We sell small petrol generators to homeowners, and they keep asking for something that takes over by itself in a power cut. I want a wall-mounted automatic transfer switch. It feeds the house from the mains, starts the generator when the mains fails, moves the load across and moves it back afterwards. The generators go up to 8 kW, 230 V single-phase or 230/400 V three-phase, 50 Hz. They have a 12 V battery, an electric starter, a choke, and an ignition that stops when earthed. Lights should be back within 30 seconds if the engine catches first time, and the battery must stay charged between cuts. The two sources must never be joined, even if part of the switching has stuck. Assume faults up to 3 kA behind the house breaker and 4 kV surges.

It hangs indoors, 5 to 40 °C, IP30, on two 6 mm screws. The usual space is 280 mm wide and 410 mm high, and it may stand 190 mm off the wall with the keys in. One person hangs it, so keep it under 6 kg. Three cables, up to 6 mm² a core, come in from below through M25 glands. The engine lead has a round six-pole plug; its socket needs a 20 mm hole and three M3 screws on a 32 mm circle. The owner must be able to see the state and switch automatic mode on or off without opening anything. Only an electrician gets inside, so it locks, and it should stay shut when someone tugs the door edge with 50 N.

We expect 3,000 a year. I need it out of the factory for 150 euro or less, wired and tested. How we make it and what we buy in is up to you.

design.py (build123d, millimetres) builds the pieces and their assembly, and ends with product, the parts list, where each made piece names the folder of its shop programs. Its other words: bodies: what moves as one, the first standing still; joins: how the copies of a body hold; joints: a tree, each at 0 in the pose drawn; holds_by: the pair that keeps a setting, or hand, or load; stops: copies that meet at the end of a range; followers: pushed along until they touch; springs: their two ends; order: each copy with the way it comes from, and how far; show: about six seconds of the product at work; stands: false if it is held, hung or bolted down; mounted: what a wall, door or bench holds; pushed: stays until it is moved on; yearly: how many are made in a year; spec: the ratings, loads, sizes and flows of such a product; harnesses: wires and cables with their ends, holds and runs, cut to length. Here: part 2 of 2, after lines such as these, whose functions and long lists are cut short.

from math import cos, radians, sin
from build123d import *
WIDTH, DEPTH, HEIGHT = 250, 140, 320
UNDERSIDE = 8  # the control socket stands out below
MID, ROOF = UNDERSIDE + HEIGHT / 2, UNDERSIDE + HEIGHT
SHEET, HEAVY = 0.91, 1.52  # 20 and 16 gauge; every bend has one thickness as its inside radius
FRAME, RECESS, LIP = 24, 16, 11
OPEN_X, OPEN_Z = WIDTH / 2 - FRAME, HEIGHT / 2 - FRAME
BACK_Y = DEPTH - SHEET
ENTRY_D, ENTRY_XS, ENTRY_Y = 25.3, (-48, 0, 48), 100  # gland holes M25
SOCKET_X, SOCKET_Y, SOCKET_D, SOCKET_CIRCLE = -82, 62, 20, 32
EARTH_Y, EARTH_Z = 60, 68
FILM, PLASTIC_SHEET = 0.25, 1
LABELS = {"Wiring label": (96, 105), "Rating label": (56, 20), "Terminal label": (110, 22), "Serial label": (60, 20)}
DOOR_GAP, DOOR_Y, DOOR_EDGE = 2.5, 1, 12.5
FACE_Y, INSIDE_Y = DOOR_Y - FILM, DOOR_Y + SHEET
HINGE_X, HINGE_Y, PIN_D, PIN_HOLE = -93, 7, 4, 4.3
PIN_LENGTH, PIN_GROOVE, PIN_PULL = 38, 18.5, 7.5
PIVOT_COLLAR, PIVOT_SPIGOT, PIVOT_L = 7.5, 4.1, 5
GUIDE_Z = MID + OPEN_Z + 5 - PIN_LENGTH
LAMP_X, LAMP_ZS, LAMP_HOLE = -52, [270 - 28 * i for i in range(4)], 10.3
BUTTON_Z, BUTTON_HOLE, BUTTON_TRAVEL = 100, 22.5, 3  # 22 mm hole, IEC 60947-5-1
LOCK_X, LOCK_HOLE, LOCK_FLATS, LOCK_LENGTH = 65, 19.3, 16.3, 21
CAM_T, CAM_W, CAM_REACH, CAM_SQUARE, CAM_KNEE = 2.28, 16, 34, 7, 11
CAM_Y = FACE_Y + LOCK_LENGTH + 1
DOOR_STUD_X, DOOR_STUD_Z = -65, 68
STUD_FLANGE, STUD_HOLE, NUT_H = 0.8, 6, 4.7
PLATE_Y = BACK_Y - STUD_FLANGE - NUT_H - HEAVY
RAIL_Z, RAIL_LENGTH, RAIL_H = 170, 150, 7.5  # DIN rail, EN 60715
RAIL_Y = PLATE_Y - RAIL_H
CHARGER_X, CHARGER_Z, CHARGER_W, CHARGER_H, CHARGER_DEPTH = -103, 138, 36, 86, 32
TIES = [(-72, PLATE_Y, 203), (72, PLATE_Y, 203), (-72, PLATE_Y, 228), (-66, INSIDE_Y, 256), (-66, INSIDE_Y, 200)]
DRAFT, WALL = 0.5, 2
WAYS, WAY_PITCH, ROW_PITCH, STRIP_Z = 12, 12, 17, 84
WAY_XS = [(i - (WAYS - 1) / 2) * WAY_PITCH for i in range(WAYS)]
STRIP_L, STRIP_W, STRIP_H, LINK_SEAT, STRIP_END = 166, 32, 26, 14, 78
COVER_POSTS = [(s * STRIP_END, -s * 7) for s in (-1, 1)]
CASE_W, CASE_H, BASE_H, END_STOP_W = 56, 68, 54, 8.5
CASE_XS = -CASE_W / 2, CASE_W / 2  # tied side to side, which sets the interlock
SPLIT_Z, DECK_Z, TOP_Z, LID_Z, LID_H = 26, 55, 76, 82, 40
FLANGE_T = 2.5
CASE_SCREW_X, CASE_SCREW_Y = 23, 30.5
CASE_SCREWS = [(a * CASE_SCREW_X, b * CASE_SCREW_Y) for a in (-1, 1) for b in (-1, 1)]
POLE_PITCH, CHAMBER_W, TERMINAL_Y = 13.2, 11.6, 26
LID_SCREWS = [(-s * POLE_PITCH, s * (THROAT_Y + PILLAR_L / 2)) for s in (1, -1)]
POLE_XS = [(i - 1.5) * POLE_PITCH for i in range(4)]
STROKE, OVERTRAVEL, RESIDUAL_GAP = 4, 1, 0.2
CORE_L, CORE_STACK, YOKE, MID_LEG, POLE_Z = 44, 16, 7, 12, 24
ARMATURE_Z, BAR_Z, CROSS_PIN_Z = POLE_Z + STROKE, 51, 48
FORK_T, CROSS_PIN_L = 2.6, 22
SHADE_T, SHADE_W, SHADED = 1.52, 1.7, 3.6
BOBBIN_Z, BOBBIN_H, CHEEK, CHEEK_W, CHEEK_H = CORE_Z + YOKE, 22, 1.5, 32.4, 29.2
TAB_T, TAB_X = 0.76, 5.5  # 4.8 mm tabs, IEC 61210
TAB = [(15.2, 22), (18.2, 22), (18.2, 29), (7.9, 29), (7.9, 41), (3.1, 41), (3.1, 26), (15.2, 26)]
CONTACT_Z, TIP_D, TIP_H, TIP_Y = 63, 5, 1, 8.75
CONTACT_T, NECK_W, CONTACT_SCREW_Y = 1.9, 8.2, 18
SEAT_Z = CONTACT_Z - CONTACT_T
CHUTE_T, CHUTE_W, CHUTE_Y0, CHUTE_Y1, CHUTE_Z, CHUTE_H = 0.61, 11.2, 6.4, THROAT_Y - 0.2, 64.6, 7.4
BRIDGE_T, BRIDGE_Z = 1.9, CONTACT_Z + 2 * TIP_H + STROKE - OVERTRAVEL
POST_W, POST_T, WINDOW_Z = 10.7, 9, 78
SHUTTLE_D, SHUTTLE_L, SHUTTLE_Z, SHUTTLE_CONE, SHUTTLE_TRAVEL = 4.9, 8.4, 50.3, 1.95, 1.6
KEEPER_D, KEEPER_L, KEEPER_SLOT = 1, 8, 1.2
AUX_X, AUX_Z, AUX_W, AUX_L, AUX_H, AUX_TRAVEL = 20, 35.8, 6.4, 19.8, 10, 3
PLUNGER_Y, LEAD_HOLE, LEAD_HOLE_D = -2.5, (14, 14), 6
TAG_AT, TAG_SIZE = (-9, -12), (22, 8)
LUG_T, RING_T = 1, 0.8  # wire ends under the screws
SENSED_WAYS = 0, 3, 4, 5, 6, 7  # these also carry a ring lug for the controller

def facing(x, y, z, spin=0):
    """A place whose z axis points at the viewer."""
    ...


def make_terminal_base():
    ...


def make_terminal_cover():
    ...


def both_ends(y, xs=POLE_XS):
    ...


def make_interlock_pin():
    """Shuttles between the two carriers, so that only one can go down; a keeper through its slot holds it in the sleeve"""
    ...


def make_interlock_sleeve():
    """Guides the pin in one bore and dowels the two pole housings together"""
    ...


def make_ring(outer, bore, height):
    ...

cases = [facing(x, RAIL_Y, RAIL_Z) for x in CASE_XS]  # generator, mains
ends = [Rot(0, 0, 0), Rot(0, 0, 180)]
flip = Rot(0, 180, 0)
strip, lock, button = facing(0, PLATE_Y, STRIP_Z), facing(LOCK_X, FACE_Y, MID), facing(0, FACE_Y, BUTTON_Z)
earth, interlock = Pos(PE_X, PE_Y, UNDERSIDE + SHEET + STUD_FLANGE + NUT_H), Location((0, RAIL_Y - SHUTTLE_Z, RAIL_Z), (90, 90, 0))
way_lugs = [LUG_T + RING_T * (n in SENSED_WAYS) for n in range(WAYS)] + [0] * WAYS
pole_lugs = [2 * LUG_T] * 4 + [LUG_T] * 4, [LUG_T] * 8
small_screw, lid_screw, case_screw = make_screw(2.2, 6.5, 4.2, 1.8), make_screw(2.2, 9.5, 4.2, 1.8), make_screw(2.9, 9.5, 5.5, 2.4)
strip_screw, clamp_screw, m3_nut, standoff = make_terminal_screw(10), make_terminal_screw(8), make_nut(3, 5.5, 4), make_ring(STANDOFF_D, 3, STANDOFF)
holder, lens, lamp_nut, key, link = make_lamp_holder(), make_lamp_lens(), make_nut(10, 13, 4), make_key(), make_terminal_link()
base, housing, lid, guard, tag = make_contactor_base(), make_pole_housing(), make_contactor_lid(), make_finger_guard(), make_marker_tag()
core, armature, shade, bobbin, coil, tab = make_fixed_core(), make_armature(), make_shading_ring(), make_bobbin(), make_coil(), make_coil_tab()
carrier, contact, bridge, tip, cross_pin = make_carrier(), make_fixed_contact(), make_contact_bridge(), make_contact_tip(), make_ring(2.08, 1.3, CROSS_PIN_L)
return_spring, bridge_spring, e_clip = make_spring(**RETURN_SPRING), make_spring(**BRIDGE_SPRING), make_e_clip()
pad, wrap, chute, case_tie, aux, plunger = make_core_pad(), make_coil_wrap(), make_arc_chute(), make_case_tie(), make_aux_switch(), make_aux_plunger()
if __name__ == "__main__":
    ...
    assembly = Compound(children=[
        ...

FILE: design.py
        strip * make_terminal_base(),  # Terminal base-1
        *[strip * Pos(x, 0, LINK_SEAT) * link for x in WAY_XS],  # Terminal link
        *[strip * Pos(x, 0, LINK_SEAT + HEAVY) * small_screw for x in WAY_XS],  # Link screw
        *[strip * Pos(x, y, LINK_SEAT + HEAVY + t) * strip_screw for (x, y), t in zip(both_ends(ROW_PITCH / 2, WAY_XS), way_lugs)],  # Terminal screw
        strip * Pos(0, 0, STRIP_H) * make_terminal_cover(),  # Terminal cover-1
        *[strip * Pos(x, y, STRIP_H + PLASTIC_SHEET) * small_screw for x, y in COVER_POSTS],  # Cover screw
        *[c * base for c in cases],  # Contactor base
        *[c * Pos(0, 0, WALL) * pad for c in cases],  # Core pad
        *[c * core for c in cases],  # Fixed core
        *[c * e * Pos(0, (CORE_L - SHADED) / 2, POLE_Z - 2) * shade for c in cases for e in ends],  # Shading ring
        *[c * Pos(0, 0, BOBBIN_Z) * bobbin for c in cases],  # Bobbin
        *[c * Pos(0, 0, BOBBIN_Z + CHEEK) * coil for c in cases],  # Coil
        *[c * Pos(0, 0, BOBBIN_Z + CHEEK) * wrap for c in cases],  # Coil wrap
        *[c * p * tab for c in cases for p in (Pos(0, 0, SPLIT_Z) * flip, Pos(0, 0, SPLIT_Z - TAB_T))],  # Coil tab
        *[c * Pos(0, 0, BOBBIN_Z + BOBBIN_H) * return_spring for c in cases],  # Return spring
        *[c * armature for c in cases],  # Armature
        *[c * Location((-CROSS_PIN_L / 2, 0, CROSS_PIN_Z), (0, 90, 0)) * cross_pin for c in cases],  # Armature pin
        *[c * carrier for c in cases],  # Carrier
        *[c * housing for c in cases],  # Pole housing
        *[c * Pos(AUX_X, 0, AUX_Z) * aux for c in cases],  # Auxiliary switch
        *[c * Pos(AUX_X, 0, AUX_Z) * plunger for c in cases],  # Auxiliary plunger
        *[facing(0, RAIL_Y - SPLIT_Z + FLANGE_T + SHEET, RAIL_Z + s * CASE_SCREW_Y) * case_tie for s in (-1, 1)],  # Case tie
        *[c * Pos(x, y, SPLIT_Z - FLANGE_T - SHEET * (x * at < 0)) * flip * case_screw for c, at in zip(cases, CASE_XS) for x, y in CASE_SCREWS],  # Case screw
        *[c * Pos(x, 0, SEAT_Z) * e * contact for c in cases for e in ends for x in POLE_XS],  # Fixed contact
        *[c * Pos(x, y, CONTACT_Z) * small_screw for c in cases for x, y in both_ends(CONTACT_SCREW_Y)],  # Seat screw
        *[c * Pos(x, 0, CHUTE_Z) * e * chute for c in cases for e in ends for x in POLE_XS],  # Arc chute
        *[c * Pos(x, y, CONTACT_Z) * tip for c in cases for x, y in both_ends(TIP_Y)],  # Fixed tip
        *[c * Pos(x, y, CONTACT_Z + t) * clamp_screw for c, ts in zip(cases, pole_lugs) for (x, y), t in zip(both_ends(TERMINAL_Y), ts)],  # Clamp screw
        *[c * Pos(x, 0, BRIDGE_Z) * bridge for c in cases for x in POLE_XS],  # Contact bridge
        *[c * Pos(x, y, BRIDGE_Z) * flip * tip for c in cases for x, y in both_ends(TIP_Y)],  # Moving tip
        *[c * Pos(x, 0, BRIDGE_Z + BRIDGE_T) * bridge_spring for c in cases for x in POLE_XS],  # Bridge spring
        *[c * e * guard for c in cases for e in ends],  # Finger guard
        *[c * lid for c in cases],  # Contactor lid
        *[c * Pos(x, y, LID_Z - 2.5) * lid_screw for c in cases for x, y in LID_SCREWS],  # Lid screw
        *[c * Pos(*TAG_AT, LID_Z - 0.6) * tag for c in cases],  # Marker tag
        interlock * make_interlock_pin(),  # Interlock pin-1
        interlock * make_interlock_sleeve(),  # Interlock sleeve-1
        interlock * facing(0, KEEPER_L / 2, 0) * make_ring(KEEPER_D + 0.06, 0.6, KEEPER_L),  # Keeper pin-1
    ])


# ---- Product
def copies(name, last, first=1):
    return [f"{name}-{n}" for n in range(first, last + 1)]


def own(name, count, k):
    """The copies of a piece that belong to contactor k (1 generator, 2 mains)."""
    return copies(name, count * k, count * (k - 1) + 1)


def in_case(k, x, y, z):
    return [CASE_XS[k - 1] + x, RAIL_Y - z, RAIL_Z + y]


def made(name, material, finish, folder=None):
    return {name: {"folder": folder or name.lower().replace(" ", "_"), "material": material, "finish": finish}}


def bought(name, what, finish=None, material=None, grams=None, thread=None):
    entry = {"bought": what, "finish": finish, "material": material, "grams": grams}
    if thread:
        male, d, pitch, z0, z1 = thread
        entry["threads"] = [{"male": male, "d": d, "pitch": pitch, "from": [0, 0, z0], "to": [0, 0, z1]}]
    return {name: {key: value for key, value in entry.items() if value}}


def put(names, way=None, travel=30, **more):
    return {"put": [names] if isinstance(names, str) else names, **({"from": way, "travel": travel} if way else {}), **more}


FRONT, REAR, UP, DOWN, LEFT, RIGHT = [0, -1, 0], [0, 1, 0], [0, 0, 1], [0, 0, -1], [-1, 0, 0], [1, 0, 0]
HOLDERS = ["Red lamp holder-1", *copies("Green lamp holder", 2), "Red lamp holder-2"]  # mains, generator, auto, failure
SOURCES = {1: "generator", 2: "mains"}
TIE_SCREWS = copies("Case screw", 6, 3)
# bridge, contactor, pole's x, upper contact; the lower contact is four further on
BRIDGES = [(4 * k - 3 + i, k, x, 8 * k - 7 + i) for k in SOURCES for i, x in enumerate(POLE_XS)]


def contactor_steps(k):
    contacts = zip(own("Fixed contact", 8, k), own("Fixed tip", 8, k))
    bridges = [(f"Contact bridge-{b}", n) for b, case, _, n in BRIDGES if case == k]
    return {"group": SOURCES[k], "steps": [
        put(f"Pole housing-{k}"),
        {"group": f"armature {k}", "steps": [put(f"Carrier-{k}"), put(f"Armature-{k}", REAR), put(f"Armature pin-{k}", RIGHT, 40)]},
        put(f"@armature {k}", REAR, 60),
        *[{"group": c, "steps": [put(c), put(t, FRONT)]} for c, t in contacts],
        *[put(f"@{c}", FRONT) for c in own("Fixed contact", 8, k)], put(own("Seat screw", 8, k), FRONT),
        *[{"group": b, "steps": [put(b), put([f"Moving tip-{n}", f"Moving tip-{n + 4}"], REAR)]} for b, n in bridges],
        *[put(f"@{b}", path=[[0, -6.4, 0], [0, 0, 50]]) for b, _ in bridges],
        put(own("Bridge spring", 4, k), UP, 40), put(own("Arc chute", 8, k), FRONT),
        put(own("Clamp screw", 8, k), FRONT), put(own("Finger guard", 2, k), FRONT),
        put(f"Contactor lid-{k}", FRONT), put(own("Lid screw", 2, k), FRONT), put(f"Marker tag-{k}", FRONT),
        put(f"Return spring-{k}", REAR), put([f"Auxiliary switch-{k}", f"Auxiliary plunger-{k}"], REAR),
        {"group": f"magnet {k}", "steps": [
            {"group": f"core {k}", "steps": [put(f"Fixed core-{k}"), put(own("Shading ring", 2, k), FRONT)]},
            put(f"Contactor base-{k}"), put(f"Core pad-{k}", FRONT, 40), put(f"@core {k}", FRONT, 40),
            {"group": f"coil {k}", "steps": [put(f"Bobbin-{k}"), put(f"Coil-{k}", in_place="wound"), put(f"Coil wrap-{k}", in_place="wound")]},
            put(f"@coil {k}", FRONT, 40), put(own("Coil tab", 2, k), FRONT)]},
        put(f"@magnet {k}", REAR), put([c for c in own("Case screw", 4, k) if c not in TIE_SCREWS], REAR, 40)]}


# ---- Wiring. Inputs enter each contactor below; the outputs are linked above and go round the left side to ways 9 to 12
PAIR_Y = TERMINAL_Y + 1.5  # two forks under one screw go in until their barrels meet the case
NETS = {1: "GEN_", 2: "MAINS_"}
COIL_NETS = {1: ("GEN_N", "GEN_COIL"), 2: ("MAINS_COIL", "MAINS_N")}
POWER = [("L1", "red"), ("L2", "yellow"), ("L3", "blue"), ("N", "black")]
POWER_WIRE, AMPS = "6 mm2 silicone", 35  # any pole may carry the whole load


def clamp(k, pole, upper, barrel=None):
    """A fork lug under a contactor's screw, or one of two that lie back to back, with the side of its barrel."""
    s = 1 if upper else -1
    y, z = (PAIR_Y, CONTACT_Z + LUG_T) if barrel else (TERMINAL_Y, CONTACT_Z)
    return {"on": f"Fixed contact-{8 * k - 7 + pole + 4 * (not upper)}", "by": "fork M4", "at": in_case(k, POLE_XS[pole], s * y, z), "out": [0, 0, s], "row": barrel or FRONT}


def way(n, by="fork M4", barrel=FRONT):
    """A lug on the strip's upper row; a power fork lies back to back with the controller's ring, where there is one."""
    y = PLATE_Y - LINK_SEAT - HEAVY - RING_T * (n in SENSED_WAYS)
    return {"on": f"Terminal link-{n + 1}", "by": by, "at": [WAY_XS[n], y, STRIP_Z + ROW_PITCH / 2], "out": UP, "row": barrel}


def plug(ref):
    return {"board": "Control board-1", "ref": ref}


def lead(name, after, a, b, points, net, *wire):
    """A single wire, dressed by hand along the points and cut to suit."""
    return {"name": name, "after": after, "ends": {"a": a, "b": b}, "runs": [{"via": ["a", 0, *points, "b"], "dressed": True}], "wires": [[net, "a.1", "b.1", *wire]]}


def power_lead(title, net, pole, a, b, points):
    name, colour = POWER[pole]
    return lead(f"{title} {name}", "End stop-1", a, b, points, net + name, f"{POWER_WIRE} {colour}", AMPS)


def input_lead(k, pole):
    return power_lead(SOURCES[k].title(), NETS[k], pole, way(4 * k - 4 + pole), clamp(k, pole, False), [])


def link_lead(pole):
    """Low arches, which the board and its cover pass over."""
    a, b = clamp(1, pole, True, FRONT), clamp(2, pole, True)
    x = a["at"][0]
    return power_lead("Link", "LOAD_", pole, a, b, [[x + 13, 51, 228], [x + 39, 67, 228]])


def output_lead(pole):
    """Two by two down the contactor's side, clear of the charger's strap, then side by side over the input leads."""
    (x, y, top), lane = ((-66.5, 85, 224), (-60.5, 85, 222), (-60.5, 91, 221), (-66.5, 91, 230))[pole], 78 + 6 * pole
    points = [[x, y, top], [x, y, 142], [x + 4, (y + lane) / 2, 131], [x + 15, lane, 127], [WAY_XS[8 + pole] - 12, lane, 125 + 2.5 * pole]]
    return power_lead("Output", "LOAD_", pole, clamp(1, pole, True, REAR), way(8 + pole), points)


def winding_end(k, n, net):
    s, z, tab = 2 * n - 3, SPLIT_Z - TAB_T / 2, f"Coil tab-{2 * k - 2 + n}"
    a = {"on": f"Coil-{k}", "by": "lead", "at": in_case(k, s * 14, 12, z), "out": [s, 0, 1]}
    b = {"on": tab, "by": "solder", "at": in_case(k, s * (TAB[0][0] + 1.5), TAB[0][1], z), "out": DOWN}
    return lead(f"{SOURCES[k].title()} winding end {n}", tab, a, b, [in_case(k, s * 16.3, 16.5, z)], net, "AWG28 PTFE white", 0.07)


def spade(k, n):
    return {"on": f"Coil tab-{2 * k - 2 + n}", "by": "spade 4.8", "at": in_case(k, (2 * n - 3) * TAB_X, CASE_H / 2 + 1, SPLIT_Z - TAB_T / 2), "out": UP, "row": RIGHT}


def switch_lead(k, s):
    """One of an auxiliary switch's two leads, and its way out through the base."""
    x, z = LEAD_HOLE[0] + s * 1.2, LEAD_HOLE[1]
    end = {"on": f"Auxiliary switch-{k}", "by": "lead", "at": in_case(k, AUX_X + s * 1.2, 7, AUX_Z), "out": REAR}
    return end, [in_case(k, AUX_X + s * 1.2, 9, z + 7), in_case(k, x, BASE_H / 2 - 5, z), in_case(k, x, BASE_H / 2 + 3, z)]


def coil_leads(k, ref, to_neutral, to_switch, to_coil):
    """The coil is fed through the other contactor's normally closed switch."""
    other, live, neutral, title = 3 - k, 3 - k, k, SOURCES[k].title()
    (inlet, way_in), (outlet, way_out) = switch_lead(other, 3 - 2 * k), switch_lead(other, 2 * k - 3)
    feed = {"name": f"{title} coil", "after": "Board screw-1", "ends": {"board": plug(ref), "coil": spade(k, neutral), "switch": inlet},
            "runs": [{"via": ["board", 0, *via], "dressed": True} for via in ([*to_neutral, "coil"], [*to_switch, *reversed(way_in), "switch"])],
            "wires": [[NETS[k] + "CALL", f"board.{live}", "switch.1", "0.5 mm2 brown", 0.07], [NETS[k] + "N", f"board.{neutral}", "coil.1", "0.5 mm2 black", 0.07]]}
    return feed, lead(f"{title} interlock", "End stop-1", outlet, spade(k, live), way_out + to_coil, NETS[k] + "COIL", "0.5 mm2 grey", 0.07)


def tie(n, along):
    x, y, z = TIES[n - 1]
    return {"tie": f"Tie mount-{n}", "at": [x, y + (7.5 if y < RECESS else -7.5), z], "along": along}


def sense_leads(k, ref, poles):
    """From the board to ring lugs on the input ways of source k, sleeved all the way, as they lie ahead of the fuses."""
    s, y = (-1, 1)[k - 1], PLATE_Y - 6
    x, z, along = ((WAY_XS[0], 130, DOWN), (40, 117, LEFT))[k - 1]
    runs = [["board", 0, "tie", 0, [s * 72, 118, 188], [s * 71, 119, 150], "fork"], *[["fork", 0, [0.8 * WAY_XS[4 * k - 4 + p] + 0.2 * x, y - 2, 117], POWER[p][0]] for p in poles]]
    return {"name": f"{SOURCES[k].title()} sensing", "after": "Board screw-1",
            "ends": {"board": plug(ref), **{POWER[p][0]: way(4 * k - 4 + p, "ring M4", REAR) for p in poles}},
            "holds": {"tie": tie(k, DOWN), "fork": {"at": [x, y, z], "along": along}},
            "runs": [{"via": via, "cover": "sleeve", "dressed": True} for via in runs],
            "wires": [[NETS[k] + POWER[p][0], f"board.{n}", f"{POWER[p][0]}.1", f"0.75 mm2 {POWER[p][1]}", 0.3] for n, p in enumerate(poles, 1)]}


def charger_leads(name, ref, dx, points, wires):
    end = {"on": "Charger-1", "by": "lead", "at": [CHARGER_X + dx, BACK_Y - 22, CHARGER_Z + CHARGER_H / 2], "out": UP, "row": RIGHT}
    return {"name": name, "after": "Board screw-1", "ends": {"board": plug(ref), "charger": end}, "runs": [{"via": ["board", 0, *points, "charger"], "cover": "sleeve", "dressed": True}],
            "wires": [[net, f"board.{n}", f"charger.{n}", *wire] for n, (net, *wire) in enumerate(wires, 1)]}


AT_DOOR = {"after": "Front nut-6"}
ENGINE = [("GND", "black", 1.5), ("STOP_RETURN", "grey", 0.5), ("STOP", "white", 0.5), ("CHOKE", "blue", 1), ("START", "yellow", 3), ("BATTERY", "red", 4)]
HARNESSES = [
    *[input_lead(k, pole) for k in SOURCES for pole in range(4)],
    *[link_lead(pole) for pole in range(4)],
    *[output_lead(pole) for pole in range(4)],
    *[winding_end(k, n, net) for k in SOURCES for n, net in enumerate(COIL_NETS[k], 1)],
    *coil_leads(1, "J5", [[-28, 113, 217], [-35, 111, 219], [-36, 106, 226]], [[-19, 117, 213], [36, 114, 211]], [[33, 108, 209], [-4, 106, 214], [-14, 102, 224]]),
    *coil_leads(2, "J6", [[-1, 114, 217], [18, 111, 219], [27, 104, 225]], [[-11, 114, 207]], [[-7, 110, 207], [6, 103, 209], [14, 101, 223]]),
    sense_leads(1, "J4", (3, 0)), sense_leads(2, "J8", range(4)),
    charger_leads("Charger supply", "J7", 8, [[0, 120, 214], [-45, 116, 206], [-85, 112, 202]], [("MAINS_N", "0.5 mm2 black", 0.2), ("CHARGER_L", "0.5 mm2 brown", 0.2)]),
    charger_leads("Charger output", "J2", -8, [[-48, 104, 280], [-49, 108, 252], [-62, 110, 243], [-95, 114, 232], [-110, 117, 205]], [("GND", "AWG22 black", 1.5), ("CHARGE", "AWG22 red", 1.5)]),
    {"name": "Engine loom", "after": "Board screw-1",
     "ends": {"board": plug("J1"), "socket": {"on": "Control socket-1", "by": "solder", "at": [SOCKET_X, SOCKET_Y, UNDERSIDE + 12], "out": UP, "row": RIGHT, "pitch": 2.5}},
     "runs": [{"via": ["board", 0, [-38, 88, 280], [-40, 92, 255], [-58, 96, 241], [-82, 88, 228], [-90, 66, 190], [-88, 58, 130], [-84, 60, 70], "socket"], "cover": "grey spiral", "dressed": True}],
     "wires": [[net, f"board.{n}", f"socket.{n}", f"0.5 mm2 {colour}", amps] for n, (net, colour, amps) in enumerate(ENGINE, 1)]},
    {"name": "Door loom", "after": "Board screw-1",
     "ends": {"board": plug("J3"),
              **{f"lamp{n}": {"on": c, "by": "solder", "at": [LAMP_X, FACE_Y + 22, z], "out": REAR, "row": UP, "pitch": 5, **AT_DOOR} for n, (c, z) in enumerate(zip(HOLDERS, LAMP_ZS), 1)},
              "button": {"on": "Button block-1", "by": "ferrule", "at": [7, FACE_Y + 39, BUTTON_Z + 16], "out": UP, "row": REAR, "pitch": 12, **AT_DOOR}},
     "holds": {"plate": tie(3, LEFT), "upper": tie(4, DOWN) | AT_DOOR, "lower": tie(5, DOWN) | AT_DOOR},
     "runs": [{"via": ["board", 122, [-26, 98, 278], [-28, 98, 248], [-48, 104, 230], [-58, 120, 228], "plate", 188, [-96, 105, 218], [-100, 70, 222], [-78, 45, 245], [-67, 22, 276], "upper", 58, "lower"], "cover": "grey spiral"},
              ["upper", 48, "lamp1"], ["upper", 44, "lamp2"], ["lower", 48, "lamp3"], ["lower", 44, "lamp4"], ["lower", 142, [-60, 14, 150], [-10, 30, 136], "button"]],
     "wires": [*[wire for n in range(1, 5) for wire in (["+12V", f"board.{2 * n - 1}", f"lamp{n}.1", "AWG24 red", 0.01], [f"LED{n}", f"board.{2 * n}", f"lamp{n}.2", "AWG24 black", 0.01])],
               ["AUTO", "board.9", "button.1", "AWG24 red", 0.01], ["GND", "board.10", "button.2", "AWG24 white", 0.01]]},
    {"name": "Door earth", "after": "Back nut-5",
     "ends": {"body": {"on": "Earth stud-1", "by": "ring M5", "at": [SHEET - WIDTH / 2 + STUD_FLANGE + NUT_H, EARTH_Y, EARTH_Z], "out": UP, "row": RIGHT},
              "door": {"on": "Earth stud-2", "by": "ring M5", "at": [DOOR_STUD_X, INSIDE_Y + STUD_FLANGE + NUT_H, DOOR_STUD_Z], "out": UP, "row": REAR, "after": "Back nut-6"}},
     "runs": [["body", 122, [-105, 48, 102], [-75, 30, 104], "door"]], "wires": [["PE", "body.1", "door.1", "2.5 mm2 flex green-yellow"]]},
]

GREY, NYLON, STEEL = "#dcdcda paint", "PA6-GF30 V0", "steel DC01"
LAMP, BUTTON, LOCK = "LED panel lamp 10 mm, 12 V 10 mA", "latching push button 22 mm, 1 NO", "cam lock 19 mm, quarter turn, with two keys"
AUX = "long-stroke micro switch 20 x 6.4, 1 NC, 250 V 3 A, with leads"
HOLDER = ("black plastic", "PC", 3, (True, 10, 0.75, 0, -12))
STUD = ("weld stud ISO 13918 PT M5x16", "copper", "mild steel S235", 2.6, (True, 5, 0.8, STUD_FLANGE, 16))
TERMINAL = {n: (f"terminal screw M4x{n} with captive spring washer and square clamp plate", "zinc steel", "steel", 2, (True, 4, 0.7, 0, 1.8 - n)) for n in (8, 10)}

product = {
    "name": "Wall-mounted automatic transfer switch",
    "yearly": 3000,
    "pieces": {
        **made("Shell", STEEL, GREY), **made("Top", STEEL, GREY), **made("Bottom", STEEL, GREY), **made("Lug", STEEL, GREY),
        **made("Door", STEEL, GREY), **made("Pin guide", STEEL, GREY), **made("Pivot pin", "mild steel S235", GREY),
        **made("Cable anchor", STEEL, GREY), **made("Earth bar", "brass C260", "nickel"),
        **made("Board cover", STEEL, GREY), **made("Charger strap", STEEL, GREY), **made("Lock cam", "structural steel S355", "zinc steel"),
        **made("Hinge pin", "bolt steel 23MnB4", "zinc steel"), **made("Pin spring", "spring steel", "steel"),
        **made("Mounting plate", "galvanised steel DX51D", "zinc steel"), **made("Control board", "FR4", "green plastic"),
        **made("Overlay", "PC", "#101012 plastic"), **made("Marker tag", "PC", "white plastic"),
        **{name: made(name, "polyester film", "white plastic")[name] for name in LABELS},
        **made("Terminal base", "PBT-GF30 V0", "black plastic"), **made("Terminal link", "brass C260", "nickel"), **made("Terminal cover", "PC V0", "clear"),
        **made("Contactor base", NYLON, "#262628 plastic"), **made("Pole housing", NYLON, "#262628 plastic"), **made("Contactor lid", NYLON, "#48484c plastic"),
        **made("Finger guard", NYLON, "white plastic"), **made("Carrier", NYLON, "#1c3cb0 plastic"), **made("Bobbin", NYLON, "black plastic"),
        **made("Fixed core", "electrical steel M400-50A", "steel"), **made("Armature", "electrical steel M400-50A", "steel"),
        **made("Shading ring", "copper ETP", "copper"), **made("Coil", "copper winding", "copper"), **made("Coil tab", "brass C260", "tin"),
        **made("Fixed contact", "brass C260", "silver"), **made("Contact bridge", "copper ETP", "copper"),
        **made("Fixed tip", "silver contact AgNi", "silver", "contact_tip"), **made("Moving tip", "silver contact AgNi", "silver", "contact_tip"),
        **made("Return spring", "spring steel", "steel"), **made("Bridge spring", "spring steel", "steel"), **made("Interlock pin", "brass C360", "brass"),
        **made("Interlock sleeve", "brass C360", "brass"), **made("Case tie", "galvanised steel DX51D", "zinc steel"), **made("Arc chute", STEEL, "nickel"),
        **made("Coil wrap", "insulation winding", "yellow plastic"), **made("Core pad", "foam", "grey rubber"),
        **bought("Auxiliary switch", AUX, "black plastic", "PBT-GF30 V0", 2), **bought("Auxiliary plunger", AUX, "red plastic", "PBT-GF30 V0", 0.1),
        **bought("Plate stud", *STUD), **bought("Earth stud", *STUD),
        **bought("Back nut", "ISO4032 M5"), **bought("Front nut", "ISO4032 M5"),
        **bought("Cam washer", "serrated conical lock washer 4.3x12", "zinc steel", "spring steel", 0.8),
        **bought("Lock washer", "toothed lock washer DIN 6798 A 5.3", "zinc steel", "spring steel", 0.3),
        **bought("Socket screw", "ISO7045 M3x8"), **bought("Socket nut", "ISO10511 M3"), **bought("Board screw", "ISO7045 M3x6"),
        **bought("Plate screw", "ISO7045 M4x6"), **bought("Cam screw", "ISO7045 M4x8"), **bought("Seat screw", "TAPPING 2.2x6.5"),
        **bought("Link screw", "TAPPING 2.2x6.5"), **bought("Cover screw", "TAPPING 2.2x6.5"), **bought("Lid screw", "TAPPING 2.2x9.5"), **bought("Case screw", "TAPPING 2.9x9.5"),
        **bought("Standoff", "STANDOFF M3x10"), **bought("Pin clip", "DIN6799 3.2"),
        **bought("Armature pin", "slotted spring pin ISO 8752 2x22", "steel", "spring steel", 0.3),
        **bought("Keeper pin", "slotted spring pin ISO 8752 1x8", "steel", "spring steel", 0.03),
        **bought("Clamp screw", *TERMINAL[8]), **bought("Earth screw", *TERMINAL[8]), **bought("Terminal screw", *TERMINAL[10]),
        **bought("Rail", "DIN rail EN 60715 35x7.5, 150 long", "zinc steel", "steel", 50),
        **bought("End stop", "screwed end bracket for 35 mm rail, 8.5 wide", "dark grey plastic", "PA6", 7),
        **bought("Tie mount", "self-adhesive cable tie mount 12.5 mm", "white plastic", "PA6", 0.4),
        **bought("Grommet", "membrane grommet for a 25 mm hole", "black rubber", "rubber EPDM", 3),
        **bought("Control socket", "round flange socket 20 mm, 6 poles, 10 A", "chrome", "zinc", 25),
        **bought("Charger", "battery charger module 230 V to 13.6 V 1.5 A, with leads", "black plastic", "ABS V0", 120),
        **bought("Red lamp holder", f"red {LAMP}", *HOLDER), **bought("Red lamp", f"red {LAMP}", "#f01010 plastic", "PC", 0.5),
        **bought("Green lamp holder", f"green {LAMP}", *HOLDER), **bought("Green lamp", f"green {LAMP}", "#10d020 plastic", "PC", 0.5),
        **bought("Holder nut", "panel nut M10x0.75", "black plastic", "PA6", 0.4, (False, 10, 0.75, 0, 4)),
        **bought("Button bezel", BUTTON, "aluminium", "zinc", 25, (True, 22, 1, 0, -12)),
        **bought("Button cap", BUTTON, "#10e020 plastic", "PC", 2), **bought("Button block", BUTTON, "black plastic", "PA6", 25),
        **bought("Button nut", "ring nut M22x1", "black plastic", "PA6", 2, (False, 22, 1, 0, 7)),
        **bought("Lock housing", LOCK, "chrome", "zinc", 22, (True, 19, 1, 0, -LOCK_LENGTH)),
        **bought("Lock plug", LOCK, "chrome", "zinc", 18, (False, 4, 0.7, FACE_Y - CAM_Y - CAM_T + 0.2, FACE_Y - CAM_Y + 6)),
        **bought("Key", LOCK, "nickel", "brass", 6), **bought("Key ring", "split key ring 15 mm", "nickel", "spring steel", 0.5),
        **bought("Lock nut", "panel nut M19x1", "zinc steel", "steel", 4, (False, 19, 1, 0, 4)),
    },
    "bodies": {
        "cabinet": [],
        "door": ["Door-1", "Overlay-1", "Pivot pin-1", "Pin guide-1", "Pin spring-1", *HOLDERS, *copies("Red lamp", 2), *copies("Green lamp", 2),
                 *copies("Holder nut", 4), "Button bezel-1", "Button block-1", "Button nut-1", "Lock housing-1", "Lock nut-1",
                 "Earth stud-2", "Back nut-6", "Lock washer-6", "Front nut-6", *copies("Tie mount", 5, 4)],
        "hinge pin": ["Hinge pin-1", *copies("Pin clip", 2)],
        "plug": ["Lock plug-1", "Lock cam-1", "Cam washer-1", "Cam screw-1", "Key-1", "Key ring-1", "Key-2"],  # the key pulls out, and ring and spare key hang free
        "cap": ["Button cap-1"],
        **{f"carrier {k}": [f"Carrier-{k}", f"Armature-{k}", f"Armature pin-{k}", *own("Bridge spring", 4, k)] for k in SOURCES},
        **{f"bridge {b}": [f"Contact bridge-{b}", f"Moving tip-{n}", f"Moving tip-{n + 4}"] for b, _, _, n in BRIDGES},
        **{f"plunger {k}": [f"Auxiliary plunger-{k}"] for k in SOURCES},
        "shuttle": ["Interlock pin-1"],
    },
    "joins": [
        *[[c, "Shell-1", "weld"] for c in ("Top-1", "Bottom-1")],  # TIG, ground flush
        *[[c, "Shell-1", "weld"] for c in (*copies("Lug", 2), *copies("Plate stud", 4), "Earth stud-1")],  # spot and stud welds
        *[[c, "Door-1", "weld"] for c in ("Pivot pin-1", "Pin guide-1", "Earth stud-2")],  # TIG and stud welds
        *[[c, "Bottom-1", "weld"] for c in ("Cable anchor-1", *copies("Earth stud", 4, 3))],  # spot and stud welds
        ["Overlay-1", "Door-1", "glue"], ["Wiring label-1", "Shell-1", "glue"], ["Rating label-1", "Shell-1", "glue"],
        ["Terminal label-1", "Mounting plate-1", "glue"], ["Serial label-1", "Board cover-1", "glue"],
        ["Charger-1", "Shell-1", "glue"],  # adhesive tape, under the strap
        *[[c, "Mounting plate-1", "glue"] for c in copies("Tie mount", 3)], *[[c, "Door-1", "glue"] for c in copies("Tie mount", 5, 4)],
        *[[c, "Bottom-1", "snap"] for c in copies("Grommet", 3)],
        *[[c, "Mounting plate-1", "press"] for c in copies("Standoff", 4)],  # self-clinching, drawn without their sunk heads
        *[[c, "Rail-1", "snap"] for c in copies("End stop", 2)],  # clipped on, then clamped by their own screws
        *[[c.replace(" holder", ""), c, "glue"] for c in HOLDERS],  # lens and holder are bought as one lamp
        ["Interlock sleeve-1", "Pole housing-1", "glue"], ["Keeper pin-1", "Interlock sleeve-1", "press"],
        *[[c, "Hinge pin-1", "snap"] for c in copies("Pin clip", 2)], ["Key ring-1", "Key-1", "linked"], ["Key ring-1", "Key-2", "linked"],
        *[join for k in SOURCES for join in (
            [f"Contactor base-{k}", "Rail-1", "snap"],
            *[[c, f"Fixed core-{k}", "glue"] for c in own("Shading ring", 2, k)],  # hot-cured epoxy
            [f"Coil-{k}", f"Bobbin-{k}", "glue"], [f"Coil wrap-{k}", f"Coil-{k}", "glue"],  # varnish
            [f"Armature pin-{k}", f"Carrier-{k}", "press"],  # 2.3 across when free, drawn sprung in and without its slot
            [f"Marker tag-{k}", f"Contactor lid-{k}", "glue"])],
        *[[f"Fixed tip-{n}", f"Fixed contact-{n}", "solder"] for n in range(1, 17)],  # all tips are resistance brazed with silver filler
        *[[f"Moving tip-{n + end}", f"Contact bridge-{b}", "solder"] for b, _, _, n in BRIDGES for end in (0, 4)],
    ],
    "joints": [
        {"name": "door", "type": "hinge", "on": "cabinet", "moves": "door", "at": [HINGE_X, HINGE_Y, MID], "axis": DOWN, "range": [0, 105], "holds_by": "hand"},
        # The lock stands open; a quarter turn brings the cam behind the door stop
        {"name": "key", "type": "hinge", "on": "door", "moves": "plug", "at": [LOCK_X, FACE_Y, MID], "axis": FRONT, "range": [0, 90], "holds_by": ["Lock plug-1", "Lock housing-1"]},
        {"name": "unhinge", "type": "slide", "on": "door", "moves": "hinge pin", "at": [HINGE_X, HINGE_Y, GUIDE_Z], "axis": DOWN, "range": [0, PIN_PULL]},
        {"name": "button", "type": "slide", "on": "door", "moves": "cap", "at": [0, FACE_Y, BUTTON_Z], "axis": REAR, "range": [0, BUTTON_TRAVEL]},
        *[{"name": name, "type": "slide", "on": "cabinet", "moves": f"carrier {k}", "at": in_case(k, 0, 0, DECK_Z), "axis": REAR, "range": [0, STROKE]} for k, name in SOURCES.items()],
        *[{"name": f"wipe {b}", "type": "slide", "on": f"carrier {k}", "moves": f"bridge {b}", "at": in_case(k, x, 0, BRIDGE_Z), "axis": FRONT, "range": [0, OVERTRAVEL]} for b, k, x, _ in BRIDGES],
        *[{"name": f"auxiliary {k}", "type": "slide", "on": "cabinet", "moves": f"plunger {k}", "at": in_case(k, AUX_X, PLUNGER_Y, AUX_Z + AUX_H), "axis": REAR, "range": [0, AUX_TRAVEL]} for k in SOURCES],
        {"name": "interlock", "type": "slide", "on": "cabinet", "moves": "shuttle", "at": [0, RAIL_Y - SHUTTLE_Z, RAIL_Z], "axis": RIGHT, "range": [-SHUTTLE_TRAVEL, SHUTTLE_TRAVEL]},
    ],
    "stops": [
        {"joint": "door", "at": 0, "between": ["Door-1", "Shell-1"]}, {"joint": "door", "at": 105, "between": ["Overlay-1", "Shell-1"]},
        *[{"joint": name, "at": 0, "between": [f"Carrier-{k}", f"Pole housing-{k}"]} for k, name in SOURCES.items()],
        *[{"joint": name, "at": STROKE, "between": [f"Armature-{k}", f"Fixed core-{k}"]} for k, name in SOURCES.items()],
    ],
    "followers": [
        *[{"joint": f"wipe {b}", "between": [f"Moving tip-{n}", f"Fixed tip-{n}"], "toward": -1} for b, _, _, n in BRIDGES],
        *[{"joint": f"auxiliary {k}", "between": [f"Auxiliary plunger-{k}", f"Carrier-{k}"], "toward": -1} for k in SOURCES],
        {"joint": "interlock", "between": ["Interlock pin-1", "Carrier-1", "Carrier-2"], "pushed": True},
    ],
    "springs": [
        {"copy": "Pin spring-1", "from": ["door", [HINGE_X, HINGE_Y, GUIDE_Z + HEAVY]], "to": ["hinge pin", [HINGE_X, HINGE_Y, GUIDE_Z + PIN_GROOVE]]},
        *[{"copy": f"Return spring-{k}", "from": ["cabinet", in_case(k, 0, 0, BOBBIN_Z + BOBBIN_H)], "to": [f"carrier {k}", in_case(k, 0, 0, BAR_Z - YOKE)]} for k in SOURCES],
        *[{"copy": f"Bridge spring-{b}", "from": [f"carrier {k}", in_case(k, x, 0, WINDOW_Z)], "to": [f"bridge {b}", in_case(k, x, 0, BRIDGE_Z + BRIDGE_T)]} for b, k, x, _ in BRIDGES],
    ],
    # The door's loom and earth lead are fitted in the cabinet first, and joined to the finished door as it stands beside the hinge.
    # The door is then stood on its pivot and swung upright with the sprung pin held down
    "order": [
        {"group": "cabinet", "steps": [
            put("Shell-1"), put(copies("Plate stud", 4), FRONT, 150), put("Earth stud-1", path=[[50, 0, 0], [0, -80, 0]]), put(copies("Lug", 2), REAR),
            {"group": "floor", "steps": [put("Bottom-1"), put(["Cable anchor-1", *copies("Earth stud", 4, 3)], UP)]},
            put("Top-1", UP, 50), put("@floor", DOWN, 50),
            {"group": "earth bar", "steps": [put("Earth bar-1"), put(copies("Earth screw", 3), UP)]},
            *[put(c, path=[[0, 0, 50], [0, -130, 0]]) for c in (copies("Back nut", 8, 7), "@earth bar", copies("Lock washer", 8, 7), copies("Front nut", 8, 7))],
            put(copies("Grommet", 3), DOWN), put("Control socket-1", DOWN), put(copies("Socket screw", 3), DOWN),
            put(copies("Socket nut", 3), path=[[0, 0, 50], [30, 0, 0], [0, -100, 0]]),
            put(copies("Back nut", 4), FRONT, 150),
            *[put(c, path=[[50, 0, 0], [0, -80, 0]]) for c in ("Back nut-5", "Lock washer-5", "Front nut-5")],
            {"group": "chassis", "steps": [
                put("Mounting plate-1"), put(copies("Standoff", 4), REAR), put(["Rail-1", "Terminal label-1", *copies("Tie mount", 3)], FRONT), put(copies("Plate screw", 2), FRONT),
                {"group": "strip", "steps": [put("Terminal base-1"), put(copies("Terminal link", WAYS), FRONT), put(copies("Link screw", WAYS), FRONT), put(copies("Terminal screw", 2 * WAYS), FRONT)]},
                put("@strip", FRONT), put(copies("Plate screw", 4, 3), FRONT),
                {"group": "pair", "steps": [
                    {"group": "interlock", "steps": [put("Interlock sleeve-1"), put("Interlock pin-1", RIGHT), put("Keeper pin-1", UP)]},
                    contactor_steps(1), put("@generator"), put("@interlock", RIGHT), contactor_steps(2), put("@mains", RIGHT),
                    put(copies("Case tie", 2), REAR, 40), put(TIE_SCREWS, REAR, 40)]},
                put("@pair", FRONT),
                put(copies("End stop", 2), FRONT, 100)]},
            put("@chassis", path=[[0, -15, 0], [0, 0, 6], [0, -140, 0]]), put(copies("Lock washer", 4), FRONT, 150), put(copies("Front nut", 4), FRONT, 150),
            put("Charger-1", path=[[0, -85, 0], [0, 0, -48], [40, 0, 0], [0, -70, 0]]),
            put("Charger strap-1", path=[[0, -60, 0], [0, 0, -50], [50, 0, 0], [0, -90, 0]]), put("Plate screw-7", FRONT, 150),
            put("Control board-1", path=[[0, -85, 0], [0, 0, -31], [0, -60, 0]]), put(copies("Board screw", 4), FRONT, 150),
            put("Terminal cover-1", FRONT, 150), put(copies("Cover screw", 2), FRONT, 150),
            {"group": "cover", "steps": [put("Board cover-1"), put("Serial label-1", FRONT)]},
            put("@cover", path=[[0, -61, 0], [0, 0, -30], [0, -90, 0]]), put(copies("Plate screw", 6, 5), FRONT, 150)]},
        put("Door-1"), put("Pivot pin-1", DOWN), put(["Pin guide-1", "Earth stud-2"], REAR), put("Overlay-1", FRONT), put(copies("Tie mount", 5, 4), REAR),
        put([*HOLDERS, *copies("Red lamp", 2), *copies("Green lamp", 2)], FRONT), put(copies("Holder nut", 4), REAR),
        put(["Button bezel-1", "Button cap-1"], FRONT), put("Button nut-1", REAR), put("Button block-1", REAR),
        put(["Lock housing-1", "Lock plug-1", "Key-1"], FRONT), put("Lock nut-1", REAR),
        put("Lock cam-1", REAR), put("Cam washer-1", REAR), put("Cam screw-1", REAR), put("Key-2", LEFT), put("Key ring-1", in_place="opened"),
        put("Pin spring-1", path=[[0, 0, 10], [0, 30, 0]]), put("Hinge pin-1", path=[[0, 0, -45], [0, 30, 0]]), put(copies("Pin clip", 2), path=[[10, 0, 0], [0, 30, 0]]),
        *[put(c, REAR) for c in ("Back nut-6", "Lock washer-6", "Front nut-6")],
        put("@cabinet", turn={"at": [HINGE_X, HINGE_Y - PIVOT_COLLAR / 2, MID - OPEN_Z], "axis": LEFT, "angle": 5}, path=[[0, 0, -6], [0, 80, 0]],
            aside={c: [0, 0, -PIN_PULL] for c in ("Hinge pin-1", *copies("Pin clip", 2))}),
        put("Wiring label-1", LEFT), put("Rating label-1", RIGHT),
    ],
    "harnesses": HARNESSES,
    "show": [
        {"move": {"button": BUTTON_TRAVEL}, "seconds": 0.5}, {"light": True, "seconds": 0.7}, {"move": {"door": 105}, "seconds": 1.6},
        {"move": {"mains": STROKE}, "seconds": 0.7}, {"move": {"mains": 0}, "seconds": 0.7}, {"move": {"generator": STROKE}, "seconds": 0.7},
    ],
    "stands": False,
    "mounted": copies("Lug", 2),
    "spec": {
        "volts": 400, "amps": 35, "hz": 50, "ka": 3, "bil_kv": 4, "watts_lost": 20, "ip": "IP30", "grams": 4470, "size": [WIDTH, None, None],
        "mates": [["Rail-1", "DIN rail"], *[[f"Contactor base-{k}", "DIN foot", in_case(k, 0, 0, 0), REAR] for k in SOURCES],
                  ["Door-1", "22 mm hole", [0, DOOR_Y, BUTTON_Z], FRONT], ["Button bezel-1", "22 mm device"],
                  *[["Bottom-1", "gland hole M25", [x, ENTRY_Y, UNDERSIDE], DOWN] for x in ENTRY_XS]],
    },
}
